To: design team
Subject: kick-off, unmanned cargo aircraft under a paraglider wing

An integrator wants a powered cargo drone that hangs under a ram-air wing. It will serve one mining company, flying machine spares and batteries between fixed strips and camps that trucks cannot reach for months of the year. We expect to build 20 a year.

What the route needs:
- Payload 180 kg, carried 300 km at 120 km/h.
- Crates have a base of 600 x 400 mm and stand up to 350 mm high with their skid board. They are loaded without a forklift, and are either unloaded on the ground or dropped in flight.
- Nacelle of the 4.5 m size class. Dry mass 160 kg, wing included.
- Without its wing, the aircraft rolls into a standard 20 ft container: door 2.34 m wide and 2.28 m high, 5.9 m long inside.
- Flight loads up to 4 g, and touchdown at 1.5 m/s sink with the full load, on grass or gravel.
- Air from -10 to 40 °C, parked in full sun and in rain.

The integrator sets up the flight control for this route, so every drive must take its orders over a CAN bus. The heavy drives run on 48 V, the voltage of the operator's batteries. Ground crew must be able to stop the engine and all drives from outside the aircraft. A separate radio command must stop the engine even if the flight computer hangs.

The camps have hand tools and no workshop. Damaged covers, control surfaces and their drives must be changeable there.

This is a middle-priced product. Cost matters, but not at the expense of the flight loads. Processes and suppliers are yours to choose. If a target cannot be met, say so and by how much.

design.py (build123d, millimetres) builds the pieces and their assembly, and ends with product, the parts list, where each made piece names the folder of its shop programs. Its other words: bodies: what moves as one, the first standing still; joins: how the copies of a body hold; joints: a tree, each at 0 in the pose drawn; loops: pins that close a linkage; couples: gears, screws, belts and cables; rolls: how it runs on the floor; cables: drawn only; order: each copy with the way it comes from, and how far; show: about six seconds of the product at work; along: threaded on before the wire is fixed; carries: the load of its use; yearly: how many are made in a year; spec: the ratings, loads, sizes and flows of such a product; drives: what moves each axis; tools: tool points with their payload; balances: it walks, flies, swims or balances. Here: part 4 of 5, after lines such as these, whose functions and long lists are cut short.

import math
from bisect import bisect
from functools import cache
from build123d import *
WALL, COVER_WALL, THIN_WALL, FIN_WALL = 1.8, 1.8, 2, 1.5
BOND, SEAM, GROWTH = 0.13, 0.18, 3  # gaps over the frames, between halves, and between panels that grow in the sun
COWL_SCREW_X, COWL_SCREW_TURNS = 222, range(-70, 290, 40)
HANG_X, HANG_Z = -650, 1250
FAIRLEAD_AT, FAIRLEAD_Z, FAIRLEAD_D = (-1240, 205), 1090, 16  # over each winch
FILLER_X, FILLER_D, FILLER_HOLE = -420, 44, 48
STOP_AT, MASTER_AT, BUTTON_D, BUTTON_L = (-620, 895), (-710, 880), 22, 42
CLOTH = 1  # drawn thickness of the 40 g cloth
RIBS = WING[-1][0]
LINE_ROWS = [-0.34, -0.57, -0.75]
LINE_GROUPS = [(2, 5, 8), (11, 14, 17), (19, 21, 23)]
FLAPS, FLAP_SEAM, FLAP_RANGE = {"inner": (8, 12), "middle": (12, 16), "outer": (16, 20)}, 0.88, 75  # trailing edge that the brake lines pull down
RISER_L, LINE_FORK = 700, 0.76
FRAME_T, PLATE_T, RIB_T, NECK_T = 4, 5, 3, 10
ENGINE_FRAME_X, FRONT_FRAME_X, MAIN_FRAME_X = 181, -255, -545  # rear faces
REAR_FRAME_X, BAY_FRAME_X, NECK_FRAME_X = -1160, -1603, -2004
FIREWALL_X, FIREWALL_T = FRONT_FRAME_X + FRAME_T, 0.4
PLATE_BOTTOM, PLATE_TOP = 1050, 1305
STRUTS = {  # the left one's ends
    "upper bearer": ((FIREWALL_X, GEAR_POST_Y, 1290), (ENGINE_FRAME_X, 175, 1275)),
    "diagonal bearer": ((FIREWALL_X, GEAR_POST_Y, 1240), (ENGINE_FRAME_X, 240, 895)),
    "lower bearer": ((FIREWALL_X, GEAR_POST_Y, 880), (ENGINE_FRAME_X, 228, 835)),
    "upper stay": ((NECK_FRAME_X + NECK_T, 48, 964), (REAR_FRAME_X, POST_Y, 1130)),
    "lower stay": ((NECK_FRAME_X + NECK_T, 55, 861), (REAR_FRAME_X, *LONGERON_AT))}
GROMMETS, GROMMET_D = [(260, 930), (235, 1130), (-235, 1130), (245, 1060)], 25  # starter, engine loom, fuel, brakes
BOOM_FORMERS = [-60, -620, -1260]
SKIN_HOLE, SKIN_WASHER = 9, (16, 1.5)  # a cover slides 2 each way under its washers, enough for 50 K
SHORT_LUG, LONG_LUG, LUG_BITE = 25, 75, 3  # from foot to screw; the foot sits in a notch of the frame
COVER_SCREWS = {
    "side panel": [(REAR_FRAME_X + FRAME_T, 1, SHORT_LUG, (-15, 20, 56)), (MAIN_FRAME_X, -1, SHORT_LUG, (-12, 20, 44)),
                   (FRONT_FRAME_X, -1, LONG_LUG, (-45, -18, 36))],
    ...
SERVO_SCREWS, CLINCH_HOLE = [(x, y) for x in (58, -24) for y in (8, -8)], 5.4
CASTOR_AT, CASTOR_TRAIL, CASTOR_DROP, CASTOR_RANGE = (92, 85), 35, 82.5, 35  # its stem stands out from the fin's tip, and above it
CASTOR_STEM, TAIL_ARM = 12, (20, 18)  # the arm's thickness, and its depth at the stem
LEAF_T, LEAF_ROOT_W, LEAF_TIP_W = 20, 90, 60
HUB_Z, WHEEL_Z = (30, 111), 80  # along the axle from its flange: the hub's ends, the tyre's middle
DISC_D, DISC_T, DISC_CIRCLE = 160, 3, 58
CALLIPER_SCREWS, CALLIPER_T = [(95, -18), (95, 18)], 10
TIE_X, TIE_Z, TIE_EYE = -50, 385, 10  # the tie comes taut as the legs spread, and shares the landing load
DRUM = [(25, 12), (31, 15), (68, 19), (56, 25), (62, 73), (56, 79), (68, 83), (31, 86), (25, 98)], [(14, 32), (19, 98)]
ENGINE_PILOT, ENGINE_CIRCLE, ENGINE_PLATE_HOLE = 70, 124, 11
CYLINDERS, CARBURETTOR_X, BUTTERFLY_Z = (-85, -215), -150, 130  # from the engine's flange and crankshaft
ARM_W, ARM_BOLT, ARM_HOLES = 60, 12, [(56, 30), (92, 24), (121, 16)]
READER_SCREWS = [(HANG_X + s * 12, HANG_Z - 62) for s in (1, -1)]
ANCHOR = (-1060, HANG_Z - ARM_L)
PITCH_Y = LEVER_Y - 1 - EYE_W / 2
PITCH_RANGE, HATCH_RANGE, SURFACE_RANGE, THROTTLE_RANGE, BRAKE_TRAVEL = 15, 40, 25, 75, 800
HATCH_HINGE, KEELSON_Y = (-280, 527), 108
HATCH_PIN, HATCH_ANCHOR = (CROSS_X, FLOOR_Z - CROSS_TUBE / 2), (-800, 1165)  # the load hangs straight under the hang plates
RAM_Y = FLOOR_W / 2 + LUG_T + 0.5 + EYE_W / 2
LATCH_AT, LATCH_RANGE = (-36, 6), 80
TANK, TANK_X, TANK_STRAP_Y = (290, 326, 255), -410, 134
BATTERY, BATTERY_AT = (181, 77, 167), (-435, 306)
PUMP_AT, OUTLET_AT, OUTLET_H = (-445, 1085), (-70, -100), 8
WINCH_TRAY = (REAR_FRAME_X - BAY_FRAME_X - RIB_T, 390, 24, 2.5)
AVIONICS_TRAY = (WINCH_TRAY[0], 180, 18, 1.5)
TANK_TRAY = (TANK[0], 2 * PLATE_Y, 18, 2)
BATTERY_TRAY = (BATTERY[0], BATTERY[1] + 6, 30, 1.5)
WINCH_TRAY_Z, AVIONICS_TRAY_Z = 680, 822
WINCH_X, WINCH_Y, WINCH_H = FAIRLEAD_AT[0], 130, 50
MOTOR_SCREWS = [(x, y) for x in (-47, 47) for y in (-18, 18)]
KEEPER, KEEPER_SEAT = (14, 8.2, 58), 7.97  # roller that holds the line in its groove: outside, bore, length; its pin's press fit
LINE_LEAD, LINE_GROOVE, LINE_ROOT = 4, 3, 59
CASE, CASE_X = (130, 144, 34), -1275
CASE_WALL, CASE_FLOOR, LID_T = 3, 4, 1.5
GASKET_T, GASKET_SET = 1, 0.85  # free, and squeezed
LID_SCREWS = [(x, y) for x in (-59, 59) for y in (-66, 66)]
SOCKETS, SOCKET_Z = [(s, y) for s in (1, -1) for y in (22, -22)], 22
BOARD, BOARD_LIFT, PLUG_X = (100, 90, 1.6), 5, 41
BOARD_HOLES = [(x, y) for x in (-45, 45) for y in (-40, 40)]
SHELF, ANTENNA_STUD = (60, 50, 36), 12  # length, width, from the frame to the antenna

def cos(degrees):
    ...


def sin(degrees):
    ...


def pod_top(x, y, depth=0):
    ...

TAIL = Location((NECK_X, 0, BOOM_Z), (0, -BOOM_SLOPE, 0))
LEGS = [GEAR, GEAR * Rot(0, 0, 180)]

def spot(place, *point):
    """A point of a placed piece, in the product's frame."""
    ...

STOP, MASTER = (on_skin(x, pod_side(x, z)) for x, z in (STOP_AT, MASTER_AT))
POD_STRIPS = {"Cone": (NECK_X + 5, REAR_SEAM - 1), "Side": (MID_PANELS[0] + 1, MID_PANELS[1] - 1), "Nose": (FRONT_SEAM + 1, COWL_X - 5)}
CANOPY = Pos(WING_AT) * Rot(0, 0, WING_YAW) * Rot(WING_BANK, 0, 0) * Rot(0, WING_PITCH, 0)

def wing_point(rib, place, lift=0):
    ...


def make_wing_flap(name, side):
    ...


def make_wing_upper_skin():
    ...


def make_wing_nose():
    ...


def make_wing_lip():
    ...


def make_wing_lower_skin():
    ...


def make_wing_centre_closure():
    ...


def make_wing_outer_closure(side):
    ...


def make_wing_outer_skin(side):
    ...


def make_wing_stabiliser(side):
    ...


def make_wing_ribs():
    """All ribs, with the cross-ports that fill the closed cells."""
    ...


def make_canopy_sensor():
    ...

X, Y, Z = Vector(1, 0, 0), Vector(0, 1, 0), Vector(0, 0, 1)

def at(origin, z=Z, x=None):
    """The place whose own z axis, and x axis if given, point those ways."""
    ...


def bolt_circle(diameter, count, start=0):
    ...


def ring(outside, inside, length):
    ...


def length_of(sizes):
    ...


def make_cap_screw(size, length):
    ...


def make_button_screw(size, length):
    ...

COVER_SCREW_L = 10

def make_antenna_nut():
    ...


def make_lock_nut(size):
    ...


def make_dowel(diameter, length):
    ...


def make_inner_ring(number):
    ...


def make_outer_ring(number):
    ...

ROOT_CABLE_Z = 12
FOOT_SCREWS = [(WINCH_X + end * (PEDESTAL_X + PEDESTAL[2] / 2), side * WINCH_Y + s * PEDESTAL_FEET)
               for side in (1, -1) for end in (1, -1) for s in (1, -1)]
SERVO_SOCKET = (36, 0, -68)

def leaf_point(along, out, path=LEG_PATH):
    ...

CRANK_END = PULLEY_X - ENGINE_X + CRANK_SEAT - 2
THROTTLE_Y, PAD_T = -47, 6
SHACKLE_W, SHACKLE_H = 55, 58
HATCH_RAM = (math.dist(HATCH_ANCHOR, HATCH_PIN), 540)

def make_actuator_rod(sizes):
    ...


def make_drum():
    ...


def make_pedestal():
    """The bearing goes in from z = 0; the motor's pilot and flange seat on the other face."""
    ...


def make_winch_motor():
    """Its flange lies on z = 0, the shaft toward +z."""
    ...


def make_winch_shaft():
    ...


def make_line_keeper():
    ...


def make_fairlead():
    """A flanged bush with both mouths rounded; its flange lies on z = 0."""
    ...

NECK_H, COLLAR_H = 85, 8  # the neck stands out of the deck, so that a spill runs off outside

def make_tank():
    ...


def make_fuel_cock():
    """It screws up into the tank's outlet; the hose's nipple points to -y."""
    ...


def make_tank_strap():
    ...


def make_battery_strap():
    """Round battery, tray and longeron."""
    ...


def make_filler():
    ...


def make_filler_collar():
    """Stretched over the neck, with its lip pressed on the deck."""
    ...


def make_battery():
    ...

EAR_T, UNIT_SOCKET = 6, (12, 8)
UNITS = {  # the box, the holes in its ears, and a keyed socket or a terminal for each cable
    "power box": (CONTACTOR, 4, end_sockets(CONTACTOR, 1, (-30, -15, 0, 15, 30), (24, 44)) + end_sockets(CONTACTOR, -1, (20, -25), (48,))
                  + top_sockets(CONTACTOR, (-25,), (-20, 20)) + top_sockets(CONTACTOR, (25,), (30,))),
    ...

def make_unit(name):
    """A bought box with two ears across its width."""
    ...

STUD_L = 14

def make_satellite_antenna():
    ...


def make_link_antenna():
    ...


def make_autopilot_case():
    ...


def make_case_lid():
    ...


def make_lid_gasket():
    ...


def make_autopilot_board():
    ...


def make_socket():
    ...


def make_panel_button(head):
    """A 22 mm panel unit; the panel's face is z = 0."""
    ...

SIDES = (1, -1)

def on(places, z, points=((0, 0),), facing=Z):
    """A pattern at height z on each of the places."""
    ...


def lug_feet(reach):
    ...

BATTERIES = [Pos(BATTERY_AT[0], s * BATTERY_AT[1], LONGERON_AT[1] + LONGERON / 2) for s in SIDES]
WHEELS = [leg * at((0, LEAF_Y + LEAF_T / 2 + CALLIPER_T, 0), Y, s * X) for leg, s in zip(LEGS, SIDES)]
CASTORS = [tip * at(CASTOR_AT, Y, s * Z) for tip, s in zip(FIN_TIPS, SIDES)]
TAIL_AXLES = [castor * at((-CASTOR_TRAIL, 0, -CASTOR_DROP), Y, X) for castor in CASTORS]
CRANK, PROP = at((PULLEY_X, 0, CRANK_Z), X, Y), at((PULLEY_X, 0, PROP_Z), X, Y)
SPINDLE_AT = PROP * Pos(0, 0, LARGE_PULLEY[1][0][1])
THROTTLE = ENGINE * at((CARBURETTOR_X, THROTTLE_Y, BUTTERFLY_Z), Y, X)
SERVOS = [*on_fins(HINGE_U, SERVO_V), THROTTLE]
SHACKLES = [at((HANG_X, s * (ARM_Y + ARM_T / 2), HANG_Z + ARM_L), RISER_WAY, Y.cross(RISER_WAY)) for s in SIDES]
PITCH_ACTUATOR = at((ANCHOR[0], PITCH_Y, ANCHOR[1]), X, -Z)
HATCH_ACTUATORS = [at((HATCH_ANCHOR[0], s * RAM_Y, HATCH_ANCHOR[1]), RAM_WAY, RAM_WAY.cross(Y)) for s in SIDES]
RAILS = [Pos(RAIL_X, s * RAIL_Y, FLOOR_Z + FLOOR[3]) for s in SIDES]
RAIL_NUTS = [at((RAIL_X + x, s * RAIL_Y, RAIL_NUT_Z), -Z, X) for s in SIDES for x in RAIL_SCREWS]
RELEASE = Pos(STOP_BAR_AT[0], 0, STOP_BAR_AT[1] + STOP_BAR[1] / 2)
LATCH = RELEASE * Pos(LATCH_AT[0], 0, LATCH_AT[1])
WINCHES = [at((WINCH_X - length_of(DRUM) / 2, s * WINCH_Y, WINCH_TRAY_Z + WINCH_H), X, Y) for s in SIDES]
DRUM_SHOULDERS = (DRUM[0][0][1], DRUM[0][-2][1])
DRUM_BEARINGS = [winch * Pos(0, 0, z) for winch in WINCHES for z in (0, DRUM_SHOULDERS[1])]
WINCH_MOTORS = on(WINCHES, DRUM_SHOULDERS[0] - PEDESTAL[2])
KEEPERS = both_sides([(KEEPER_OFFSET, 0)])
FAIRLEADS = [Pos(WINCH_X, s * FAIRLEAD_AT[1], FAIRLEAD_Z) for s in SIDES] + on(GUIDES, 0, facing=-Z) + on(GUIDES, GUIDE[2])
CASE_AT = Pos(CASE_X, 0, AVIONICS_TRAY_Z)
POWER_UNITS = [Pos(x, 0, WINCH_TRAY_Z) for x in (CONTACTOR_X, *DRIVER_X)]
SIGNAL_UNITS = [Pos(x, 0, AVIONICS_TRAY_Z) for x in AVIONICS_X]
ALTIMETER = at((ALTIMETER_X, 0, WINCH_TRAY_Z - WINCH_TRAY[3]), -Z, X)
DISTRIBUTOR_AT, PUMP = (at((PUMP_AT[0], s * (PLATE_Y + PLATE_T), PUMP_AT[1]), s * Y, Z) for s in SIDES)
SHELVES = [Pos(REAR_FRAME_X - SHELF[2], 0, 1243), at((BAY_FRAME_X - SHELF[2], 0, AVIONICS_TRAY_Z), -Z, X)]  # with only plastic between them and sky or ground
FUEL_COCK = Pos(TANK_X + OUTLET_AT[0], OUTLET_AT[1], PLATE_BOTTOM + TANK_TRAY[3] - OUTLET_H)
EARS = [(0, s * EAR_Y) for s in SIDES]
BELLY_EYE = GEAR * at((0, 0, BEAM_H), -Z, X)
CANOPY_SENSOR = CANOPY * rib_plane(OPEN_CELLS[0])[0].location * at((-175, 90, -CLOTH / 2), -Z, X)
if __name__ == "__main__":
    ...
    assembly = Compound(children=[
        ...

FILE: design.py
        *(HATCH_ACTUATORS * make_actuator_rod(HATCH_RAM)),  # Hatch rod

        *(WINCHES * make_drum()),  # Drum
        *([p for w in WINCHES for z, way in zip(DRUM_SHOULDERS, (-Z, Z)) for p in on([w], z, facing=way)] * make_pedestal()),  # Pedestal
        *(DRUM_BEARINGS * make_inner_ring(6005)),  # Drum bearing inner
        *(DRUM_BEARINGS * make_outer_ring(6005)),  # Drum bearing outer
        *(WINCH_MOTORS * make_winch_motor()),  # Winch motor
        *(WINCH_MOTORS * make_winch_shaft()),  # Winch shaft
        *(on(WINCH_MOTORS, -8, MOTOR_SCREWS, -Z) * make_cap_screw(6, 20)),  # Motor screw
        *(on(WINCHES, (length_of(DRUM) - KEEPER[2]) / 2, KEEPERS) * make_line_keeper()),  # Line keeper
        *(on(WINCHES, length_of(DRUM) / 2 - 50, KEEPERS) * make_dowel(8, 100)),  # Keeper pin
        *(on([Pos(0, 0, WINCH_TRAY_Z)], -WINCH_TRAY[3], FOOT_SCREWS, -Z) * make_cap_screw(6, 16)),  # Foot screw
        *(FAIRLEADS * make_fairlead()),  # Fairlead

        Pos(TANK_X, 0, PLATE_BOTTOM + TANK_TRAY[3]) * make_tank(),  # Tank
        Pos(FILLER_X, 0, PLATE_BOTTOM + TANK_TRAY[3] + TANK[2] + NECK_H) * make_filler(),  # Filler cap
        Pos(FILLER_X, 0, pod_top(FILLER_X, 0) - 0.5) * make_filler_collar(),  # Filler collar
        *([at((TANK_X, s * TANK_STRAP_Y, PLATE_BOTTOM), -Y, X) for s in SIDES] * make_tank_strap()),  # Tank strap
        FUEL_COCK * make_fuel_cock(),  # Fuel cock
        PUMP * make_unit("pump"),  # Fuel pump
        DISTRIBUTOR_AT * make_unit("distributor"),  # Distributor
        *(on([PUMP, DISTRIBUTOR_AT], -PLATE_T, EARS, -Z) * make_cap_screw(4, 12)),  # Pump screw
        BATTERIES[0] * Pos(0, 0, BATTERY_TRAY[3]) * make_battery(),  # Starter battery
        BATTERIES[1] * Pos(0, 0, BATTERY_TRAY[3]) * make_battery(),  # Drive battery
        *([b * at((0, 0, 0), s * X, s * Y) for b, s in zip(BATTERIES, SIDES)] * make_battery_strap()),  # Battery strap
        POWER_UNITS[0] * make_unit("power box"),  # Power box
        *(POWER_UNITS[1:] * make_unit("driver")),  # Winch driver
        ALTIMETER * make_unit("altimeter"),  # Altimeter
        *(on([*POWER_UNITS, ALTIMETER], -WINCH_TRAY[3], EARS, -Z) * make_cap_screw(4, 10)),  # Unit screw
        SIGNAL_UNITS[0] * make_unit("navigation"),  # Navigation unit
        SIGNAL_UNITS[1] * make_unit("radio"),  # Radio
        SIGNAL_UNITS[2] * make_unit("converter"),  # Converter
        SHELVES[0] * Pos(0, 0, RIB_T) * make_satellite_antenna(),  # Satellite antenna
        SHELVES[1] * Pos(0, 0, RIB_T) * make_link_antenna(),  # Link antenna
        *(on(SHELVES, 0, facing=-Z) * make_antenna_nut()),  # Antenna nut
        *((on([CASE_AT], CASE_FLOOR, EARS) + on(SIGNAL_UNITS, EAR_T, EARS)) * make_cap_screw(4, 16)),  # Avionics screw
        *(on([CASE_AT, *SIGNAL_UNITS], -AVIONICS_TRAY[3], EARS, -Z) * make_lock_nut(4)),  # Avionics nut
        CASE_AT * make_autopilot_case(),  # Autopilot case
        *(on([CASE_AT], CASE_FLOOR, BOARD_HOLES) * ring(6, 3.2, BOARD_LIFT)),  # Board spacer
        CASE_AT * Pos(0, 0, CASE_FLOOR + BOARD_LIFT) * make_autopilot_board(),  # Autopilot board
        *(on([CASE_AT], CASE_FLOOR + BOARD_LIFT + BOARD[2], BOARD_HOLES) * make_cap_screw(3, 10)),  # Board screw
        *([CASE_AT * at((s * CASE[0] / 2, y, SOCKET_Z), s * X) for s, y in SOCKETS] * make_socket()),  # Case socket
        CASE_AT * Pos(0, 0, CASE[2]) * make_lid_gasket(),  # Lid gasket
        CASE_AT * Pos(0, 0, CASE[2] + GASKET_SET) * make_case_lid(),  # Case lid
        *(on([CASE_AT], CASE[2] + GASKET_SET + LID_T, LID_SCREWS) * make_button_screw(4, 10)),  # Lid screw
        STOP * make_panel_button(40),  # Stop button
        MASTER * make_panel_button(24),  # Master switch
        *(on([STOP, MASTER], -COVER_WALL - BOND - 0.2, facing=-Z) * ring(30, BUTTON_D, 7)),  # Panel nut

        CANOPY * make_wing_ribs(),  # Wing ribs
        CANOPY * make_wing_upper_skin(),  # Wing upper skin
        CANOPY * make_wing_nose(),  # Wing nose
        CANOPY * make_wing_lip(),  # Wing lip
        CANOPY * make_wing_lower_skin(),  # Wing lower skin
        CANOPY * make_wing_centre_closure(),  # Wing centre closure
        CANOPY * make_wing_outer_closure(1),  # Wing closure left
        CANOPY * make_wing_outer_closure(-1),  # Wing closure right
        CANOPY * make_wing_outer_skin(1),  # Wing outer skin left
        CANOPY * make_wing_outer_skin(-1),  # Wing outer skin right
        CANOPY * make_wing_stabiliser(1),  # Wing stabiliser left
        CANOPY * make_wing_stabiliser(-1),  # Wing stabiliser right
        CANOPY * make_wing_flap("inner", 1),  # Wing inner flap left
        CANOPY * make_wing_flap("inner", -1),  # Wing inner flap right
        CANOPY * make_wing_flap("middle", 1),  # Wing middle flap left
        CANOPY * make_wing_flap("middle", -1),  # Wing middle flap right
        CANOPY * make_wing_flap("outer", 1),  # Wing outer flap left
        CANOPY * make_wing_flap("outer", -1),  # Wing outer flap right
        CANOPY_SENSOR * make_canopy_sensor(),  # Canopy sensor
    ])


# ---------------------------------------------------------------- pieces

AL6061, AL5052, AL7075, CRMO = "aluminium 6061-T6", "aluminium 5052-H32", "aluminium 7075-T6", "alloy steel 42CrMo4"
POM, GLOSS, PRIMED = "acetal (POM)", "#5b5d58 paint", "#9aa096 paint"


def made(material, finish, *names):
    return {name: {"folder": name.lower().replace(" ", "_"), "material": material, "finish": finish} for name in names}


def standard(size, *names):
    return {name: {"bought": size} for name in names}


def bought(sold_as, material, finish, grams, *threads):
    """grams gives each piece of the unit with its mass."""
    return {name: {"bought": sold_as, "material": material, "finish": finish, "grams": mass, **({"threads": list(threads)} if threads else {})}
            for name, mass in grams.items()}


def thread(size, start, end, male=False, pitch=None):
    coarse = {4: 0.7, 5: 0.8, 6: 1, 8: 1.25, 10: 1.5, 12: 1.75}
    return {"male": male, "d": size, "pitch": pitch or coarse[size], "from": list(start), "to": list(end)}


def tapped_holes(size, points, depth):
    return [thread(size, (x, y, 0), (x, y, depth)) for x, y in points]


def stud(size, start, end, pitch=None):
    return thread(size, (0, 0, start), (0, 0, end), True, pitch)


ENGINE_UNIT = "fan-cooled two-stroke twin petrol aero motor 500 cc, 37 kW at 6500 rpm, 12 V starter, 170 W generator with regulator and 16 A fuse"
WING_UNIT = "ram-air wing, 50 cells, with lines and risers"
PROPELLER_UNIT, WHEEL_UNIT = "two-blade ground-adjustable propeller 1500", "wheel 2.15 x 10 with 400 x 88 pneumatic tyre"
CASTOR_UNIT = "self-centring ultralight tail castor, M12 stem, stops at 35 degrees, wheel 125 x 29 on two sealed 608 ball bearings"
MOUNT_UNIT = "two-piece captive engine mount 48 for an M10 through-bolt"
RELEASE_UNIT = "electric cargo release actuator 12 V 3 A, 10 kN, opens under load"
STRIPS = {**{f"{name} strip {hand}": grams for name, grams in zip(POD_STRIPS, (55, 47, 28)) for hand in ("left", "right")},
          "Cowl edge strip": 30, "Cowl strip left": 15, "Cowl strip right": 15,
          "Boom strip left": 70, "Boom strip right": 70, **{f"Boom batten {k}": 25 for k in "ABCDE"}, "Fin front strip": 35, "Fin rear strip": 45}
WING_CLOTH = {
    **bought(WING_UNIT, "fabric", "white fabric", {"Wing ribs": 2300, "Wing upper skin": 1100, "Wing outer skin left": 180, "Wing outer skin right": 180,
                                                   "Wing outer flap left": 60, "Wing outer flap right": 60}),
    **bought(WING_UNIT, "fabric", "#d9823f fabric", {"Wing lower skin": 1300, "Wing inner flap left": 80, "Wing inner flap right": 80,
                                                     "Wing middle flap left": 70, "Wing middle flap right": 70}),
    **bought(WING_UNIT, "fabric", "#33282a fabric", {"Wing nose": 900, "Wing lip": 200, "Wing centre closure": 20, "Wing closure left": 30,
                                                     "Wing closure right": 30, "Wing stabiliser left": 160, "Wing stabiliser right": 160})}

PIECES = {
    **made(AL6061, PRIMED, "Rear frame", "Front frame", "Main frame", "Engine frame", "Bay frame", "Neck frame", "Hang plate", "Longeron",
           *[name.capitalize() for name in STRUTS], "Gear gusset", "Gear beam", "Gear post", "Outrigger", "Tie beam", "Tray beam",
           "Fairlead bracket", "Line guide", "Antenna shelf", "Short lug", "Long lug", "Hinge lug", "Boom tube", "Root plate", "Root cheek", "Front former",
           "Middle former", "Rear former", "Fin spar", "Root rib", "Mid rib", "Tip rib", "Tail arm", "Keelson", "Stop bar", "Cross tube", "Cross cap"),
    **made(AL5052, PRIMED, "Winch tray", "Avionics tray", "Tank tray", "Battery tray", "Floor"),
    **made(AL6061, "white paint", "Tail skid", "Ruddervator hoop", "Ruddervator shaft"),
    **made(AL5052, GLOSS, "Ruddervator skin"),
    **made("PC", GLOSS, "Cowl", "Cowl ring", "Nose panel left", "Nose panel right"),
    **made("ABS", GLOSS, "Side panel left", "Side panel right", "Deck", "Tail cone left", "Tail cone right", "Hatch skin", "Boom top", "Boom keel",
           "Fin skin A", "Fin skin B", "Leg fairing A", "Leg fairing B"),
    **made("stainless steel 304", "stainless steel", "Firewall", "Firewall left", "Firewall right"),
    **made("stainless steel 420", "stainless steel", "Brake disc"),
    **made("foam", "black plastic", "Upper fairing rib", "Lower fairing rib", "Front core", "Rear core"),
    **made("rubber EPDM", "black rubber", "Lid gasket"),
    **made(AL7075, "aluminium", "Drum", "Leg leaf", "Hang arm", "Spindle", "Small pulley", "Large pulley", "Eccentric", "Nut bar",
           "Tip stub", "Anchor rod"),
    **made(AL6061, "aluminium", "Calliper plate", "Wheel spacer", "Standoff", "Engine plate", "Inner spacer", "Outer spacer", "Hang housing",
           "Hang sleeve", "Short sleeve", "Long sleeve", "Spar plug", "Pedestal", "Autopilot case", "Case lid", "Pulley flange"),
    **made(CRMO, "zinc steel", "Axle", "Stub shaft", "Hang shaft", "Root stub", "Pitch anchor"),  # from quenched and tempered stock
    **made(POM, "white plastic", "Line keeper"),
    **made("FR4", "green plastic", "Autopilot board"),

    **WING_CLOTH,
    **bought("wireless inertial sensor with its own cell, on an adhesive pad", "ABS", "black plastic", {"Canopy sensor": 70}),
    **bought("self-adhesive half-round EPDM foam strip", "foam", "white plastic", STRIPS),
    **bought("self-adhesive gap-seal tape 19 wide", "rubber", GLOSS, {"Front seam tape": 15, "Rear seam tape": 17, "Ridge tape": 12}),
    **bought(ENGINE_UNIT, "aluminium", "aluminium", {"Engine": 29200},
             *[thread(10, (0, y, z), (-24, y, z)) for y, z in bolt_circle(ENGINE_CIRCLE, 4, 45)]),
    **bought(ENGINE_UNIT, "steel", "steel", {"Crankshaft": 900}, thread(10, (CRANK_END, 0, 0), (CRANK_END - 30, 0, 0))),
    **bought(ENGINE_UNIT, "aluminium", "aluminium", {"Carburettor": 800},
             *[thread(4, *[(CARBURETTOR_X + u, THROTTLE_Y + y, BUTTERFLY_Z + v) for y in (0, PAD_T)]) for u, v in SERVO_SCREWS]),
    **bought(ENGINE_UNIT, "aluminium", "aluminium", {"Butterfly": 40}),
    **bought(ENGINE_UNIT, "aluminium", "black paint", {"Cooling shroud": 1200}),
    **bought(ENGINE_UNIT, "steel", "#6e3d2e paint", {"Manifold": 500, "Exhaust": 3300}),
    **bought(ENGINE_UNIT, "PA6", "black plastic", {"Air filter": 200, "Plug cap": 70}),
    **bought(PROPELLER_UNIT, "aluminium", "#7a3a30 paint", {"Hub half": 620}),
    **bought(PROPELLER_UNIT, "carbon laminate", "#26262a paint", {"Propeller blade": 750}),
    # A belt of the standard HTD grade fits too, but is too weak.
    **bought("high-power toothed belt HTD 880-8M-50, 8 mm pitch, Omega HP or CXP grade", "rubber", "black rubber", {"Belt": 280}),
    **bought(MOUNT_UNIT, "steel", "black rubber", {"Isolator": 100}),
    **bought(MOUNT_UNIT, "rubber", "black rubber", {"Rebound ring": 35}),
    **bought("snubbing washer 10.5 x 50 x 2.5", "steel", "zinc steel", {"Snubbing washer": 37}),
    # The thin spindle grips these rings to 100 C; cold, it takes about 0.02 of their 0.023 to 0.041 of play.
    **bought("ball bearing 6206-2RS C4, 30 x 62 x 16", "steel", "steel", {"Spindle bearing inner": 70, "Spindle bearing outer": 130}),
    **bought("ball bearing 6004-2RS, 20 x 42 x 12", "steel", "steel", {"Wheel bearing inner": 22, "Wheel bearing outer": 47}),
    **bought("ball bearing 6005-2RS, 25 x 47 x 12", "steel", "steel", {"Drum bearing inner": 27, "Drum bearing outer": 54}),
    **bought("spherical plain bearing GE35 UK-2RS, 35 x 55 x 25", "steel", "steel", {"Hang bearing inner": 130, "Hang bearing outer": 100}),
    **bought(WHEEL_UNIT, "aluminium", "#d8d8d2 paint", {"Rim": 1700},
             *[thread(6, (x, y, HUB_Z[0]), (x, y, HUB_Z[0] + 16)) for x, y in bolt_circle(DISC_CIRCLE, 4)]),
    **bought(WHEEL_UNIT, "rubber", "black rubber", {"Tyre": 1500}),
    **bought("electric disc brake calliper 12 V 2 A", "aluminium", "aluminium", {"Calliper": 320}, *tapped_holes(8, CALLIPER_SCREWS, 16)),
    **bought(CASTOR_UNIT, "steel", "zinc steel", {"Castor stem": 90}, stud(CASTOR_STEM, 12, 36)),
    **bought(CASTOR_UNIT, "aluminium", "aluminium", {"Castor fork": 140}),
    **bought(CASTOR_UNIT, "PA6", "dark grey plastic", {"Tail wheel": 230}),
    **bought("two-part rigid closed-cell polyurethane foam, 100 kg/m3", "foam", GLOSS, {"Fin rim": 180}),
    **bought("elastic polyurethane adhesive, bead 4 x 4", "rubber", "black rubber", {"Hatch bead": 24}),
    **bought(RELEASE_UNIT, "aluminium", "#a02820 paint", {"Cargo release": 420}),
    **bought(RELEASE_UNIT, "steel", "steel", {"Release latch": 20}),
    **bought("sealed CAN servo actuator 12 V 3 A, 16 N m, with position sensor", "aluminium", "black paint", {"Servo": 300}),
    **bought("sealed CAN servo actuator 12 V 3 A, 16 N m, with position sensor", "steel", "steel", {"Servo shaft": 15}),
    **bought("self-locking CAN linear actuator 48 V 4 A, 4000 N, holds 10000 N, 16 mm/s, stroke 80", "aluminium", "aluminium", {"Pitch actuator": 1700, "Pitch rod": 300}),
    **bought("self-locking CAN linear actuator 48 V 4 A, 2500 N, holds 5000 N, 25 mm/s, stroke 350, PTFE-bushed eyes", "aluminium", "aluminium",
             {"Hatch actuator": 1650, "Hatch rod": 550}),
    **bought("brushless motor 48 V 1 kW with 12:1 planetary gearbox and multi-turn encoder", "steel", "black paint", {"Winch motor": 3100, "Winch shaft": 100}),
    **bought("absolute magnetic ring encoder, bore 35", "aluminium", "black plastic", {"Encoder ring": 40}),
    **bought("read head for the ring encoder, 12 V, CAN", "aluminium", "black plastic", {"Encoder reader": 50},
             *tapped_holes(4, [(x - HANG_X, z - HANG_Z) for x, z in READER_SCREWS], 10)),
    **bought("forged webbing shackle, jaw 29, for a 16 pin, 30 kN", "steel", "stainless steel", {"Shackle": 210}),
    **bought("rubber tube 40 x 25 x 30", "rubber", "black rubber", {"Pitch buffer": 27}),
    **bought("closed-cell foam tube 54 x 41 x 60", "foam", "black rubber", {"Wiper": 5}),
    "Grommet": {"bought": "fire-resistant silicone grommet 25 x 16", "material": "silicone", "finish": "#a04028 rubber", "grams": 2, "flexible": True},
    **bought("polymer flanged bush 10 x 12 x 6", POM, "dark grey plastic", {"Tip bush": 0.5}),
    **bought("ribbed tube plug 35 x 5", "LDPE", "black plastic", {"Tube plug": 3}),
    **bought("aircraft seat track 26 x 11 x 1150", "aluminium", "aluminium", {"Cargo rail": 470}),
    **bought("eye bolt DIN 580 M10", "steel", "zinc steel", {"Tie eye": 110}, stud(TIE_EYE, 0, -17)),
    **bought("bond-on pad eye 50 x 12", "stainless steel", "stainless steel", {"Belly eye": 15}),
    **bought("bond-on anchor nut M5", "stainless steel", "stainless steel", {"Anchor nut": 5}, *tapped_holes(5, [(0, 0)], 6)),
    **bought("shoulder screw 16 x 55, M12, ISO 7379", "steel", "blackened steel", {"Yoke pin": 135}, stud(12, -SHACKLE_W, -SHACKLE_W - 18)),
    **bought("shoulder screw 10 x 12, M8, ISO 7379", "steel", "blackened steel", {"Hinge pin": 21}, stud(8, -12, -25)),
    **bought("shoulder screw 12 x 60, M10, ISO 7379", "steel", "blackened steel", {"Arm bolt": 75}, stud(10, -ARM_W, -ARM_W - 16)),
    **bought("button head screw M5 x 10 with captive nylon-faced washer 16", "steel", GLOSS, {"Cover screw": 4}, stud(5, 0, SKIN_WASHER[1] - COVER_SCREW_L)),
    **bought("slotted spring pin ISO 8752 4 x 16", "spring steel", "blackened steel", {"Servo pin": 1, "Stub pin": 1}),
    **bought("support washer DIN 988 17 x 24 x 1.5", "steel", "steel", {"Axle washer": 3}),
    **bought("heavy washer 10.5 x 40 x 4", "steel", "zinc steel", {"Crank washer": 37}),
    **bought("extra large washer ISO7094 M20, 72 x 6", "steel", "zinc steel", {"Stub washer": 174}),
    **bought("large washer ISO7093 M6, 18 x 1.6", "steel", "zinc steel", {"Rail washer": 3}),
    **bought("large washer ISO7093 M8, 24 x 2", "steel", "zinc steel", {"Rod washer": 6}),
    **bought("aluminium spacer 18 x 10.5 x 50", "aluminium", "aluminium", {"Beam spacer": 23}),
    **bought("aluminium spacer 6 x 3.2 x 5", "aluminium", "aluminium", {"Board spacer": 0.3}),

    **bought("petrol tank 21 l with long neck and moulded-in brass threads", "HDPE", "white plastic", {"Tank": 2000},
             thread(12, (*OUTLET_AT, -OUTLET_H), (*OUTLET_AT, 6), pitch=1),
             thread(36, (FILLER_X - TANK_X, 0, TANK[2] + NECK_H), (FILLER_X - TANK_X, 0, TANK[2]), pitch=2)),
    **bought("fuel cock M12 x 1 with hose nipple", "brass", "chrome", {"Fuel cock": 70}, stud(12, 0, 12, 1)),
    **bought("polished deck bush 8 x 16", "stainless steel", "stainless steel", {"Fairlead": 18}),
    **bought("vented fluted filler cap M36 x 2", "aluminium", "black paint", {"Filler cap": 100}, stud(36, 0, -16, 2)),
    **bought("NBR filler neck collar 44", "rubber NBR", "black rubber", {"Filler collar": 12}),
    **bought("cam strap, 25 mm webbing", "fabric", "black fabric", {"Tank strap": 60, "Battery strap": 40}),
    **bought("sealed fuel pump with filter and normally closed shut-off solenoid, 12 V 1.5 A", "aluminium", "aluminium", {"Fuel pump": 350}, *tapped_holes(4, EARS, EAR_T)),
    **bought("LiFePO4 starter battery 12 V 18 Ah with 100 A fuse, protection and thermistor", "ABS", "black plastic", {"Starter battery": 2300}),
    **bought("lithium battery 48 V 8 Ah, 80 A, with fuse, protection and thermistor", "ABS", "#27508c plastic", {"Drive battery": 2700}),
    **bought("sealed fuse box with 48 V 100 A contactor, 12 V 40 A drive relay and ignition relay", "PA6", "black plastic", {"Power box": 560},
             *tapped_holes(4, EARS, EAR_T)),
    **bought("sealed CAN power distribution module 12 V 30 A, 8 switched outputs, each with its own electronic fuse", "PA6", "black plastic",
             {"Distributor": 260}, *tapped_holes(4, EARS, EAR_T)),
    **bought("brushless CAN servo driver 48 V, 25 A, 50 A peak", "aluminium", "black paint", {"Winch driver": 350}, *tapped_holes(4, EARS, EAR_T)),
    **bought("radar altimeter 12 V 2 W, CAN", "ABS", "black plastic", {"Altimeter": 110}, *tapped_holes(4, EARS, EAR_T)),
    **bought("inertial and satellite navigation unit with barometer, 12 V 3 W, CAN", "aluminium", "#a02820 paint", {"Navigation unit": 170}),
    **bought("data link radio with independent kill relay, 12 V 10 W", "aluminium", "aluminium", {"Radio": 170}),
    **bought("active satellite antenna, M12 x 1 stud", "ABS", "white plastic", {"Satellite antenna": 50}, stud(ANTENNA_STUD, 0, -STUD_L, 1)),
    **bought("868 MHz whip antenna, M12 x 1 stud", "ABS", "black plastic", {"Link antenna": 30}, stud(ANTENNA_STUD, 0, -STUD_L, 1)),
    **bought("charging converter 12 V to 48 V, 100 W", "aluminium", "aluminium", {"Converter": 250}),
    **bought("keyed circular panel socket M16, 12 poles", "brass", "chrome", {"Case socket": 18}, stud(16, 0, -5, 0.75)),
    **bought("sealed emergency stop button 22 mm, 1 NC, 10 A", "PA6", "#c0281e plastic", {"Stop button": 50}, stud(BUTTON_D, 0, -BUTTON_L, 1)),
    **bought("ignition-protected battery master switch 22 mm, 12 V 150 A", "PA6", "black plastic", {"Master switch": 70}, stud(BUTTON_D, 0, -BUTTON_L, 1)),
    **bought("panel nut M22 x 1", "PA6", "black plastic", {"Panel nut": 3}, thread(BUTTON_D, (0, 0, 0), (0, 0, 7), pitch=1)),

    # All nuts lock themselves. Screws in tapped holes carry a DIN 267-28 locking patch, which is left undrawn
    **standard("ISO4762 M3x10", "Board screw"),
    **standard("ISO4762 M4x10", "Servo screw", "Unit screw", "Flange screw, thread lock"),
    **standard("ISO4762 M4x12", "Reader screw", "Pump screw"),
    **standard("ISO4762 M4x16", "Avionics screw"),
    **standard("ISO4762 M6x16", "Housing screw", "Foot screw"),
    **standard("ISO4762 M6x20", "Motor screw"),
    **standard("ISO10642 M6x20", "Pulley screw"),
    **standard("ISO4762 M6x30", "Release screw"),
    **standard("ISO4017 M6x40", "Lock screw"),
    **standard("ISO4762 M6x60", "Hub bolt"),
    **standard("ISO4762 M8x16", "Rod screw"),
    **standard("ISO4762 M8x25", "Calliper screw"),
    **standard("ISO4762 M8x40", "Axle screw"),
    **standard("ISO4762 M8x65", "Propeller bolt"),
    **standard("ISO4762 M10x30", "Crank screw"),
    **standard("ISO4762 M10x35", "Engine screw"),
    **standard("ISO4762 M10x60", "Fin screw"),
    **standard("ISO4762 M10x100", "Leg bolt"),
    **standard("ISO4762 M10x110", "Buffer bolt"),
    **standard("ISO4762 M10x170", "Mount bolt"),
    **standard("ISO7380 M4x6", "Firewall screw"),
    **standard("ISO7380 M4x10", "Lid screw"),
    **standard("ISO7380 M5x10", "Cowl screw"),
    **standard("ISO7380 M6x16", "Disc screw"),
    **standard("ISO7380 M6x30", "Rail screw"),
    **standard("CLINCH M4", "Servo nut"),
    **standard("ISO4035 M12x1", "Antenna nut"),
    **standard("ISO10511 M4", "Avionics nut"),
    **standard("ISO7040 M6", "Hub nut", "Rail nut", "Release nut"),
    **standard("ISO7040 M8", "Hinge nut"),
    **standard("ISO7040 M10", "Arm nut", "Isolator nut", "Buffer nut"),
    **standard("ISO7040 M12", "Yoke nut", "Castor nut"),
    **standard("ISO7040 M16", "Axle nut"),
    **standard("ISO7040 M20", "Stub nut"),
    **standard("ISO7089 M8", "Hinge washer"),
    **standard("ISO7089 M10", "Arm washer"),
    **standard("ISO7089 M12", "Yoke washer"),
    **standard("ISO2338 8x100", "Keeper pin")}


# ---------------------------------------------------------------- bodies and joins

HANDS = {1: "left", 2: "right"}


def copies(name, count=2, lot=1):
    """The names of the first, or a later, lot of so many copies."""
    return [f"{name}-{k}" for k in range((lot - 1) * count + 1, lot * count + 1)]


def numbered(n, *names):
    return [f"{name}-{n}" for name in names]


BODIES = {
    "nacelle": [],
    "propeller": ["Large pulley", "Spindle", "Outer spacer", *copies("Spindle bearing outer"), *copies("Pulley screw", 6), *copies("Hub half"),
                  *copies("Propeller blade"), *copies("Propeller bolt", 6), *copies("Hub bolt", 4), *copies("Hub nut", 4)],
    "crank": ["Crankshaft", "Small pulley", *copies("Pulley flange"), *copies("Flange screw, thread lock", 8), "Crank washer", "Crank screw"],
    "throttle": ["Butterfly", "Servo shaft-3", "Servo pin-3"],
    # The shackles swivel on their pins and the wing flies free on its lines: the yoke shifts the hang point 39 each way to trim
    # the nacelle, and the ruddervators pitch it further. Here shackles and wing ride on the yoke
    "yoke": [*copies("Wiper"), "Hang shaft", "Encoder ring", *copies("Hang bearing inner"), *copies("Hang sleeve"), *copies("Tube plug"), *copies("Shackle"),
             "Canopy sensor", *[name for name in WING_CLOTH if "flap" not in name],
             *[copy for n in (1, 2, 3) for copy in numbered(n, "Hang arm", "Arm bolt", "Arm washer", "Arm nut", "Yoke pin", "Yoke washer", "Yoke nut")]],
    "pitch actuator": ["Pitch actuator"],
    "pitch rod": ["Pitch rod"],
    "release latch": ["Release latch"],
    "hatch": ["Floor", "Cross tube-2", "Hatch skin", "Anchor rod-2", "Stop bar", "Cargo release",
              *[copy for name in ("Keelson", "Hatch bead", "Cargo rail", "Release screw", "Release nut") for copy in copies(name)],
              *[copy for name in ("Rail screw", "Rail washer", "Rail nut") for copy in copies(name, len(RAIL_NUTS))],
              *[copy for name in ("Cross cap", "Rod washer", "Rod screw") for copy in copies(name, 2, 2)]]}
for n, hand in HANDS.items():
    BODIES |= {
        f"{hand} hatch actuator": [f"Hatch actuator-{n}"],
        f"{hand} hatch rod": [f"Hatch rod-{n}"],
        f"{hand} drum": [*numbered(n, "Drum", "Winch shaft"), *copies("Drum bearing inner", 2, n)],
        f"{hand} ruddervator": [*numbered(n, "Ruddervator shaft", "Ruddervator hoop", "Front core", "Rear core", "Tip stub", "Root stub", "Servo shaft", "Servo pin"),
                                *copies("Ruddervator skin", 2, n), *copies("Stub pin", 2, n)],
        f"{hand} wheel": [*numbered(n, "Rim", "Tyre", "Brake disc"), *copies("Disc screw", 4, n), *copies("Wheel bearing outer", 2, n)],
        f"{hand} castor": [f"Castor fork-{n}"],
        f"{hand} tail wheel": [f"Tail wheel-{n}"],
        **{f"{hand} {name} flap": [f"Wing {name} flap {hand}"] for name in FLAPS}}


def joined(how, piece, *others):
    return [[other, piece, how] for other in others]


FRAME_FACES = {REAR_FRAME_X: "Rear frame", REAR_FRAME_X + FRAME_T: "Rear frame", MAIN_FRAME_X: "Main frame-{}", FRONT_FRAME_X: "Front frame",
               BAY_FRAME_X: "Bay frame", NECK_FRAME_X: "Neck frame", **dict(zip(BOOM_FORMERS, ("Front former", "Middle former", "Rear former")))}


def lugs(name, length):
    """Each lug of one length: its copy, its frame and its place."""
    frames = [FRAME_FACES[face].format(n) for rows in COVER_SCREWS.values() for n in HANDS
              for face, _, reach, turns in rows if reach == length for _ in turns]
    return zip(copies(name, len(frames)), frames, lug_feet(length))


LUGS = [*lugs("Short lug", SHORT_LUG), *lugs("Long lug", LONG_LUG)]

# The welds are TIG. Where boom tube and spars are bent most, what sits on them is bonded, so that they keep their temper.
# Nose panels, fin skins and leg fairings are bonded with an elastic methacrylate; the other covers are screwed on.
# Spring pins and ribbed plugs are drawn as fitted, without their free oversize
JOINS = [
    *joined("weld", "Boom tube", "Rear frame", "Bay frame", "Middle former", "Rear former", "Root plate"),
    *joined("glue", "Boom tube", "Neck frame", "Front former"),
    *[[lug, frame, "weld"] for lug, frame, _ in LUGS],
    *[join for name in ("Winch tray", "Avionics tray") for join in joined("weld", name, "Rear frame", "Bay frame")],
    *joined("glue", "Deck", "Front seam tape", "Rear seam tape"), ["Ridge tape", "Tail cone left", "glue"],
    *joined("glue", "Gear beam", "Belly eye", *copies("Nut bar", 4), *copies("Beam spacer", 8)),
    *joined("press", "Tank", "Filler collar"), *[[*numbered(n, "Wiper", "Hang sleeve"), "press"] for n in HANDS],
    *joined("glue", "Boom top", *[name for name in STRIPS if name.startswith("Boom")]),
    *joined("glue", "Cowl", *[name for name in STRIPS if name.startswith("Cowl")]),
    *joined("glue", "Cowl ring", "Engine frame", *copies("Anchor nut", len(COWL_SCREW_TURNS))),
    *joined("sew", "Wing ribs", *[name for name in WING_CLOTH if "flap" not in name and name != "Wing ribs"]),
    ["Antenna shelf-1", "Rear frame", "weld"], ["Antenna shelf-2", "Bay frame", "weld"],
    ["Encoder ring", "Hang shaft", "glue"], ["Canopy sensor", "Wing ribs", "glue"]]
for n, hand in HANDS.items():
    JOINS += [
        *joined("weld", "Rear frame", *numbered(n, "Hang plate", "Longeron", "Upper stay", "Lower stay", "Fairlead bracket")),
        *joined("weld", f"Tray beam-{n}", "Rear frame", "Bay frame", "Winch tray"),
        *joined("weld", "Front frame", *numbered(n, "Hang plate", "Upper bearer", "Diagonal bearer", "Lower bearer", "Gear gusset", "Hinge lug")),
        *joined("weld", "Engine frame", *numbered(n, "Upper bearer", "Diagonal bearer", "Lower bearer")),
        *joined("weld", "Neck frame", *numbered(n, "Upper stay", "Lower stay")),
        *joined("weld", f"Hang plate-{n}", f"Main frame-{n}", f"Line guide-{n}", "Tank tray", "Cross tube-1"),
        *joined("weld", *numbered(n, "Longeron", "Main frame", "Battery tray", "Outrigger")),
        *joined("weld", f"Gear post-{n}", "Front frame", "Tie beam", *numbered(n, "Hang plate", "Outrigger")),
        *joined("weld", "Tie beam", f"Hinge lug-{n}"),
        *joined("weld", "Gear beam", f"Gear gusset-{n}"),
        *joined("weld", f"Keelson-{n}", "Floor", "Cross tube-2", "Stop bar"),
        *joined("weld", f"Cross tube-{n}", *copies("Cross cap", 2, n)),
        *joined("glue", f"Hatch bead-{n}", f"Keelson-{n}", "Hatch skin"),
        *joined("weld", *numbered(n, "Fin spar", "Mid rib", "Tip rib")),
        *joined("glue", *numbered(n, "Fin spar", "Root rib", "Spar plug")),
        *joined("weld", *numbered(n, "Tip rib", "Tail skid", "Tail arm")),
        *joined("weld", *numbered(n, "Mid rib", "Tail skid")),
        *joined("weld", *numbered(n, "Ruddervator shaft", "Ruddervator hoop")),
        *[join for core in numbered(n, "Front core", "Rear core")
          for join in joined("glue", core, *numbered(n, "Ruddervator hoop", "Ruddervator shaft"), *copies("Ruddervator skin", 2, n))],
        *[join for skin in copies("Ruddervator skin", 2, n) for join in joined("glue", skin, *numbered(n, "Ruddervator hoop", "Ruddervator shaft"))],
        *joined("glue", *numbered(n, "Fin rim", "Fin skin A", "Fin skin B")),
        *joined("glue", *numbered(n, "Fin skin A", "Root rib", "Mid rib", "Tip rib", "Fin skin B", "Fin front strip", "Fin rear strip")),
        *joined("glue", *numbered(n, "Fin skin B", "Root rib", "Mid rib", "Tip rib")),
        *joined("glue", f"Nose panel {hand}", "Front frame", "Cowl ring", f"Nose strip {hand}"),
        *joined("glue", f"Side panel {hand}", f"Side strip {hand}"),
        *joined("glue", f"Tail cone {hand}", f"Cone strip {hand}"),
        *joined("glue", *numbered(n, "Fairlead bracket", "Fairlead")),
        *joined("glue", f"Line guide-{n}", f"Fairlead-{2 + n}", f"Fairlead-{4 + n}"),
        *[join for rib in ("Upper fairing rib", "Lower fairing rib") for join in joined("glue", *numbered(n, rib, "Leg leaf", "Leg fairing A", "Leg fairing B"))],
        *joined("glue", *numbered(n, "Leg fairing A", "Leg fairing B")),
        *joined("glue", f"Standoff-{4 + n}", f"Pitch buffer-{n}"),
        *joined("press", f"Ruddervator shaft-{n}", *copies("Stub pin", 2, n)),
        *joined("press", *numbered(n, "Root stub", "Servo pin")),
        *joined("press", f"Root rib-{n}", *copies("Servo nut", 4, n)),
        *joined("press", *numbered(n, "Tip rib", "Tip bush")),
        *[join for pedestal in copies("Pedestal", 2, n) for join in joined("press", pedestal, *copies("Keeper pin", 2, n))],
        *joined("press", "Spindle", f"Spindle bearing outer-{n}"),
        # the straps shut with cam buckles
        *joined("tie", f"Tank strap-{n}", "Tank", "Tank tray"),
        *joined("tie", f"Battery strap-{n}", ("Starter battery", "Drive battery")[n - 1], f"Battery tray-{n}")]
JOINS += [*joined("press", "Hang shaft", *copies("Tube plug")), ["Servo pin-3", "Butterfly", "press"]]


# ---------------------------------------------------------------- joints and drives

def way(place, *vector):
    """A direction of a placed piece, in the product's frame."""
    return spot(place, *vector) - place.position


def listed(vector):
    return [round(value, 6) for value in Vector(vector)]


def joint(name, place, moves=None, limits=None, kind="hinge", parent="nacelle"):
    """A joint on the place's z axis."""
    return {"name": name, "type": kind, "on": parent, "moves": moves or name, "at": listed(place.position), "axis": listed(way(place, 0, 0, 1)),
            **({"range": list(limits)} if limits else {})}


BRAKE_TURN = round(math.degrees(BRAKE_TRAVEL / ((LINE_ROOT + LINE_GROOVE) / 2)))
JOINTS = [
    joint("propeller", SPINDLE_AT), joint("crank", CRANK), joint("throttle", THROTTLE, limits=(0, THROTTLE_RANGE)),
    joint("pitch", at((HANG_X, 0, HANG_Z), Y), "yoke", (-PITCH_RANGE, PITCH_RANGE)),
    joint("pitch actuator", at(PITCH_ACTUATOR.position, Y)),
    joint("pitch rod", PITCH_ACTUATOR, kind="slide", parent="pitch actuator"),
    joint("hatch", at((HATCH_HINGE[0], 0, HATCH_HINGE[1]), -Y), limits=(0, HATCH_RANGE)),
    joint("release", at(LATCH.position, -Y), "release latch", (0, LATCH_RANGE), parent="hatch")]
LOOPS = [{"between": ["pitch rod", "yoke"], "at": [HANG_X, PITCH_Y, ANCHOR[1]], "axis": [0, 1, 0]}]
COUPLES = [{"follows": "crank", "drive": "propeller", "between": ["Small pulley", "Large pulley"], "belt": "Belt"}]
DRIVES = [
    {"joint": "propeller", "by": ["Engine", "Crankshaft"], "rated": 134, "peak": 140, "speed": 15000},
    {"joint": "throttle", "by": ["Servo-3", "Servo shaft-3"], "rated": 16, "peak": 24, "speed": 60},
    # The brakes are the actuators' self-locking screws. Two actuators in step give the hatch's rating; one is named
    {"joint": "pitch", "by": ["Pitch actuator", "Pitch rod"], "rated": 575, "peak": 600, "speed": 6, "brake": True},
    {"joint": "hatch", "by": ["Hatch actuator-1", "Hatch rod-1"], "rated": 1900, "peak": 1900, "speed": 3, "brake": True},
    {"joint": "release", "by": ["Cargo release", "Release latch"], "rated": 1, "peak": 2, "speed": 400}]
for (n, hand), s in zip(HANDS.items(), SIDES):
    JOINTS += [
        joint(f"{hand} hatch actuator", at(HATCH_ACTUATORS[n - 1].position, Y)),
        joint(f"{hand} hatch rod", HATCH_ACTUATORS[n - 1], kind="slide", parent=f"{hand} hatch actuator"),
        joint(f"{hand} brake winch", at(WINCHES[n - 1].position, X), f"{hand} drum", (0, BRAKE_TURN)),
        joint(f"{hand} ruddervator", SERVOS[n - 1], limits=(-SURFACE_RANGE, SURFACE_RANGE)),
        joint(f"{hand} wheel", at(spot(WHEELS[n - 1], 0, 0, WHEEL_Z), Y)),
        joint(f"{hand} castor", CASTORS[n - 1], limits=(-CASTOR_RANGE, CASTOR_RANGE)),  # the wheel brakes steer, and the castors follow
        joint(f"{hand} tail wheel", TAIL_AXLES[n - 1], parent=f"{hand} castor")]
    LOOPS += [{"between": [f"{hand} hatch rod", "hatch"], "at": [HATCH_PIN[0], s * RAM_Y, HATCH_PIN[1]], "axis": [0, 1, 0]}]
    DRIVES += [
        {"joint": f"{hand} brake winch", "by": numbered(n, "Winch motor", "Winch shaft"), "rated": 36, "peak": 60, "speed": 1500},
        {"joint": f"{hand} ruddervator", "by": numbered(n, "Servo", "Servo shaft"), "rated": 16, "peak": 24, "speed": 60}]
    # The line first takes up slack and then curls the trailing edge
    for name, ribs in FLAPS.items():
        inner, outer = (spot(CANOPY, wing_point(s * rib, -FLAP_SEAM, CLOTH + 2)) for rib in ribs)
        flap, cloth = f"{hand} {name} flap", f"Wing {name} flap {hand}"
        JOINTS += [joint(flap, at((inner + outer) / 2, (inner - outer) * s), limits=(0, FLAP_RANGE), parent="yoke") | {"flexes": f"{cloth}-1"}]
        COUPLES += [{"follows": flap, "drive": f"{hand} brake winch", "ratio": FLAP_RANGE / BRAKE_TURN, "cable": True}]


# ---------------------------------------------------------------- lines, hoses and cables

def cable(diameter, finish, *points):
    """A smooth run through points of the nacelle; a point of another body is a pair of that body and the point."""
    bodies, places = zip(*[(p[0], Vector(p[1])) if isinstance(p, tuple) and len(p) == 2 else ("nacelle", Vector(p)) for p in points])
    legs = [(b - a) / (b - a).length ** 2 for a, b in zip(places, places[1:])]
    ways = [legs[0], *[a + b for a, b in zip(legs, legs[1:])], legs[-1]]
    return {"d": diameter, "finish": finish, "through": [[body, listed(p), listed(w.normalized())] for body, p, w in zip(bodies, places, ways)]}


def mean(points):
    return sum(points, Vector()) / len(points)


def fork_of(foot, tabs):
    return foot + (mean(tabs) - foot) * LINE_FORK


def cascade(foot, tabs):
    """A main line that forks to its tabs on the wing."""
    fork = "yoke", fork_of(foot, tabs)
    return [cable(3, "#d8d8d0 fabric", ("yoke", foot), fork), *[cable(2, "#d8d8d0 fabric", fork, ("yoke", tab)) for tab in tabs]]


def corner(before, point, after):
    """Where a taut line turns, on the yoke."""
    return [("yoke", point + offset * 10) for offset in ((before - point).normalized(), Vector(), (after - point).normalized())]


def brake_lines(n, pulley):
    """From a winch, through its three fairleads and the pulley on the rear riser, to the trailing edge."""
    # The pulley is part of the riser, and the turns on the drum are left undrawn
    s, radius, lines = SIDES[n - 1], (LINE_ROOT + LINE_GROOVE) / 2, []
    # Both drums have a right-hand groove, so both lines leave on their drum's right side
    lean = math.degrees(math.atan2(s * (FAIRLEAD_AT[1] - WINCH_Y) + radius, FAIRLEAD_Z - WINCH_TRAY_Z - WINCH_H))
    wound, leaving = (spot(WINCHES[n - 1], -radius * cos(a), radius * sin(a), length_of(DRUM) / 2) for a in (lean - 30, lean))
    turn, (entry, exit_) = FAIRLEADS[n - 1], FAIRLEADS[n + 1::2]
    guide = [*[spot(turn, x, 0, z) for x, z in ((0, -10), (2, 0), (10, 7), (30, 12.5))],
             *[spot(entry, x, 0, z) for x, z in ((30, 12.5), (10, 7), (2, 0), (0, -10))], *[spot(exit_, 0, 0, z) for z in (-10, 6)]]
    main = [(f"{HANDS[n]} drum", wound), leaving, leaving + (guide[0] - leaving) * 0.02, *guide, guide[-1] + (pulley - guide[-1]) * 0.02]
    for name, (first, last) in FLAPS.items():
        flap, tabs = f"{HANDS[n]} {name} flap", [spot(CANOPY, wing_point(s * rib, -1, CLOTH)) for rib in (first + 1, last - 1)]
        fork = fork_of(pulley, tabs)
        lines += [cable(2.5, "#d9823f fabric", *main, *corner(guide[-1], pulley, fork), *corner(pulley, fork, tabs[0]), (flap, tabs[0])),
                  cable(2.5, "#d9823f fabric", ("yoke", fork), (flap, tabs[1]))]
    return lines


def rigging(n):
    """One side's risers, and its suspension, stabiliser and brake lines."""
    s, lines, eye = SIDES[n - 1], [], spot(SHACKLES[n - 1], 0, 0, SHACKLE_H + 6)
    for place in LINE_ROWS:
        groups = [[spot(CANOPY, wing_point(s * rib, place, CLOTH)) for rib in ribs] for ribs in LINE_GROUPS]
        link = eye + (mean(sum(groups, [])) - eye).normalized() * RISER_L
        lines += [cable(12, "black fabric", ("yoke", eye), ("yoke", link)), *[line for tabs in groups for line in cascade(link, tabs)]]
    tip = [spot(CANOPY, wing_point(s * RIBS, place, CLOTH)) for place in (LINE_ROWS[0], -FLAP_SEAM)]
    return lines + cascade(link, tip) + brake_lines(n, link)


def axle_tie():
    middle = (TIE_X, 0, TIE_Z)
    return [cable(14, "#4a2c28 fabric", spot(wheel, 0, 0, -CALLIPER_T - LEAF_T - 45), middle) for wheel in WHEELS] + [
        cable(6, "steel", middle, spot(BELLY_EYE, 0, 0, 20.5))]


def lashing():
    """Two straps run from studs in the rails over the load to one ring in the release; with no load they lie straight."""
    ways = [[*[spot(rail, x, 0, z) for x, z in ((-175, 3), (-174, 14), (-160, 22))], *[spot(LATCH, x, s * y, z) for x, y, z in ((-20, 22, 6), (2, 14, 11), (7, 0, 11))]]
            for rail, s in zip(RAILS, SIDES)]
    return [cable(6, "#d9823f fabric", *[("hatch", point) for point in points]) for points in ways]


def through_grommet(number, y=0, z=0):
    return [(FIREWALL_X + x, GROMMETS[number][0] + y, GROMMETS[number][1] + z) for x in (-30, -8, 8, 30)]


def from_socket(number):
    s, y = SOCKETS[number]
    return [spot(CASE_AT, s * (CASE[0] / 2 + x), y, SOCKET_Z) for x in (16, 36)]


def leads(name, place, straight=20):
    """The first two points of the cable in each of a unit's sockets."""
    return [[spot(place * socket, 0, 0, UNIT_SOCKET[1] + z) for z in (0, straight)] for socket in UNITS[name][2]]


def from_terminal(battery, s):
    return [spot(BATTERIES[battery], s * 70, 0, BATTERY_TRAY[3] + BATTERY[2] + z) for z in (10, 35)]


def down_the_leg(n):
    s, stations = SIDES[n - 1], [(130, 60), (170, 60), (195, 60), (280, 60), (700, 46), (780, 44), (860, 42), (940, 42), (980, 42), (1000, 42), (1060, 44)]
    return [*[spot(LEGS[n - 1], s * x, *leaf_point(along, 0)) for along, x in stations],
            *[spot(WHEELS[n - 1], 82, -s * y, 12) for y in (60, 29)]]


def down_the_boom(n):
    s = SIDES[n - 1]
    return [(-560, 228 + 3 * s, 1050), (-720, 200 + 3 * s, 1036), (-980, 150 + 3 * s, 1030), (-1070, 40 + 5 * s, 1000),
            *[spot(TAIL, u, 5 * s, ROOT_CABLE_Z) for u in (1000, 940, -1340, -1395, -1470)],
            *[spot(SERVOS[n - 1], Vector(SERVO_SOCKET) - Z * z) for z in (18, 0)]]


def wiring():
    # Leads end in plugs or booted lugs and are tied to the frame every 150; hoses have clips. These are left undrawn
    red, black, grey, hose = "#b02018 rubber", "black rubber", "grey rubber", "#a04028 rubber"
    master = [[spot(MASTER, x, y, z) for z in (-BUTTON_L, -75)] for x, y in ((4, 5), (4, -5), (-5, -3))]
    board_top = CASE_FLOOR + BOARD_LIFT + BOARD[2]
    (minus_48, right_ram, stop, left_ram, minus_12, plus_48, pitch, autopilot, drives, plus_12, *feeds, kill, charge, ignition) = leads("power box", POWER_UNITS[0])
    supply, release, left_brake, left_servo, pump, right_brake, right_servo, encoder, engine = leads("distributor", DISTRIBUTOR_AT)
    left_driver, right_driver = (leads("driver", place, 14) for place in POWER_UNITS[1:])
    navigation, radio, converter = (leads(name, place, 14) for name, place in zip(("navigation", "radio", "converter"), SIGNAL_UNITS))
    sky, link = ([spot(shelf, 0, 0, RIB_T - STUD_L - z) for z in (0, 16)] for shelf in SHELVES)
    return [
        # 48 V
        cable(7, red, *from_terminal(1, -1), (-560, -325, 920), (-1000, -325, 850), (-1105, -250, 750), (-1110, -70, 724), *plus_48[::-1]),
        cable(7, black, *from_terminal(1, 1), (-430, -335, 935), (-1000, -335, 835), (-1115, -255, 735), (-1118, -80, 706), *minus_48[::-1]),
        cable(9, black, feeds[0][0], (-1312, 22, 738), (-1328, 12, 748), *left_driver[0][::-1]),
        cable(9, black, *feeds[1], (-1400, -28, 740), (-1455, -14, 752), *right_driver[0][::-1]),
        cable(9, black, *left_driver[1], (-1385, 30, 756), (-1400, 70, 745), (-1400, 90, 745)),
        cable(9, black, *right_driver[1], (-1503, -30, 756), (-1490, -70, 745), (-1490, -90, 745)),
        cable(5, grey, *left_driver[2], (-1440, 30, 748), (-1520, 70, 738), (-1530, 101, 730)),
        cable(5, grey, *right_driver[2], (-1540, -45, 748), (-1530, -101, 730)),
        cable(6, black, *pitch, (-1115, -60, 790), (-1115, -120, 1100), (-1085, PITCH_Y, 1145), ("pitch actuator", spot(PITCH_ACTUATOR, -48, 0, 44))),
        *[cable(6, black, *lead, (-1100, 70 * s, 760), (-1120, 230 * s, 980), (-1010, RAM_Y * s, 1060),
                *[(f"{hand} hatch actuator", spot(place, x, 0, 67)) for x in (-100, -72)])
          for hand, s, place, lead in zip(HANDS.values(), SIDES, HATCH_ACTUATORS, (left_ram, right_ram))],
        cable(7, black, *converter[0], (-1550, 70, 885), (-1535, 105, 835), (-1500, 105, 790), (-1420, 40, 784), (-1295, 22, 780), *charge[::-1]),
        # 12 V
        cable(7, red, *from_terminal(0, -1), (-555, 320, 915), (-650, 335, 850), *master[0][::-1]),
        cable(7, red, *master[1], (-650, 330, 890), (-540, 300, 950), (-350, 264, 945), *through_grommet(0, 3.7), (-160, 200, 965), (-125, -70, 990),
              (-70, -125, 990), (-29, -125, 990)),
        cable(7, black, *from_terminal(0, 1), (-320, 270, 922), *through_grommet(0, -3.7), (-170, 190, 945), (-125, 75, 950), (-89, 60, 950)),
        cable(7, red, *master[2], (-760, 335, 830), (-1000, 325, 830), (-1105, 250, 750), (-1110, 70, 724), *plus_12[::-1]),
        cable(7, black, *from_terminal(0, 1), (-430, 345, 935), (-700, 318, 930), (-1000, 335, 815), (-1115, 255, 735), (-1118, 80, 706), *minus_12[::-1]),
        cable(9, black, *drives, (-1125, 50, 790), (-1060, 190, 985), (-700, 205, 1005), (-530, 238, 1030), *supply[::-1]),
        cable(7, black, *from_socket(0), (-1135, 20, 825), (-1130, 4, 760), *autopilot[::-1]),
        # from the distributor
        *[cable(5, grey, *lead, *down_the_boom(n)) for n, lead in zip(HANDS, (left_servo, right_servo))],
        cable(6, grey, *engine, (-370, 245, 1122), *through_grommet(1, 4, 2), (-160, 165, 1115), (-70, 30, 1090), (-50, 0, 1050)),
        cable(5, grey, (-20, 0, 1050), (0, -30, 1095), (80, -130, 1105), (160, -155, 1085), *[spot(THROTTLE, Vector(SERVO_SOCKET) - Z * z) for z in (18, 0)]),
        *[cable(4, grey, *lead, (-370, 250 + 3 * s, 1066), *through_grommet(3, 3 * s), (-190, 215, 1030), (-160, 165 * s, 1010), (-95, 160 * s, 850),
                (-55, 200 * s, 775), *down_the_leg(n)) for n, s, lead in zip(HANDS, SIDES, (left_brake, right_brake))],
        cable(5, grey, *pump, (-430, 255, 1055), (-420, 200, 1034), (-420, -140, 1034), (-438, -175, 1020), *leads("pump", PUMP)[0][::-1]),
        cable(4, grey, *encoder, (-520, 235, 1125), (-625, 200, 1120), (HANG_X, 160, 1125), (HANG_X, 155, 1155), (HANG_X, 155, HANG_Z - 70)),
        # over the crate, and down between it and the firewall
        cable(5, grey, *release, (-420, 240, 1010), (-388, 185, 1000), (-362, 160, 965), (-345, 160, 915), (-345, 160, 720), (-350, 160, 660), (-350, 122, 641),
              *[("hatch", point) for point in leads("release", RELEASE, 4)[0][::-1]]),
        # stop chain
        cable(5, grey, *stop, (-1110, 30, 745), (-1120, 90, 840), (-1050, 310, 870), (-680, 345, 880), *[spot(STOP, 0, 0, z) for z in (-70, -BUTTON_L)]),
        cable(5, grey, *kill, (-1295, -25, 780), (-1400, -60, 790), (-1470, -105, 800), (-1500, -105, 850), (-1512, -65, 888), *radio[1][::-1]),
        cable(4, grey, *ignition, (-1190, 40, 780), (-1130, 65, 800), (-1060, 190, 1000), (-700, 205, 1018), (-520, 268, 1060), (-380, 262, 1120),
              *through_grommet(1, 0, -4.5), (-160, 165, 1100), (-110, 50, 1030), (-89, 40, 1010)),
        # signals
        cable(6, grey, *from_socket(1), (-1110, 20, 870), (-1060, 190, 1012), (-700, 215, 1026), (-520, 268, 1075), (-380, 258, 1134),
              *through_grommet(1, -4, 2), (-160, 150, 1108), (-115, 15, 1030), (-89, 0, 1015)),
        cable(5, grey, *from_socket(2), navigation[2][0]),
        cable(5, grey, *from_socket(3), (-1405, -50, 872), (-1460, -52, 890), *radio[0][::-1]),
        cable(4, grey, *navigation[1], (-1425, 70, 885), (-1360, 195, 790), (-1355, 215, 680), (-1365, 180, 640), (-1390, 60, 640), (-1400, -10, 655),
              *leads("altimeter", ALTIMETER)[0][::-1]),
        cable(4, black, *sky, (-1230, -60, 1110), (-1330, -85, 990), (-1425, -55, 905), *navigation[0][::-1]),
        cable(4, black, *link, (-1635, 50, 868), (-1615, 100, 885), (-1585, 100, 895), (-1520, 55, 895), *radio[2][::-1]),
        *[cable(4, grey, *[spot(CASE_AT, s * x, y, z) for x, z in ((60, SOCKET_Z), (50, SOCKET_Z), (PLUG_X, board_top))]) for s, y in SOCKETS],
        # fuel: NBR hose in fire sleeve
        cable(10, hose, *[spot(FUEL_COCK, 0, y, -18) for y in (-30, -55)], (-515, -200, 1035), (-530, -197, 1065), *[spot(PUMP, 0, y, 19) for y in (72, 50)]),
        cable(15, hose, *[spot(PUMP, 0, y, 19) for y in (-50, -62)], (-352, -228, 1112), *through_grommet(2), (-160, -165, 1125), (20, -10, 1120), (79, 0, 1112))]


CABLES = [*rigging(1), *rigging(2), *axle_tie(), *lashing(), *wiring()]


# ---------------------------------------------------------------- order of assembly

def put(names, *moves):
    """One step; the moves lead from the place outward."""
    step = {"put": [names] if isinstance(names, str) else list(names)}
    if len(moves) == 1:
        return step | {"from": listed(moves[0].normalized()), "travel": round(moves[0].length)}
    return step | ({"path": [listed(move) for move in moves]} if moves else {})


def from_sides(name, travel, count=1, first=1):
    """The left copies from the left and the right ones from the right."""
    return [put(copies(name, count, first + k), Y * s * travel) for k, s in enumerate(SIDES)]


def group(name, *steps):
    return {"group": name, "steps": list(steps)}


def bearing(name, n):
    return numbered(n, f"{name} bearing inner", f"{name} bearing outer")
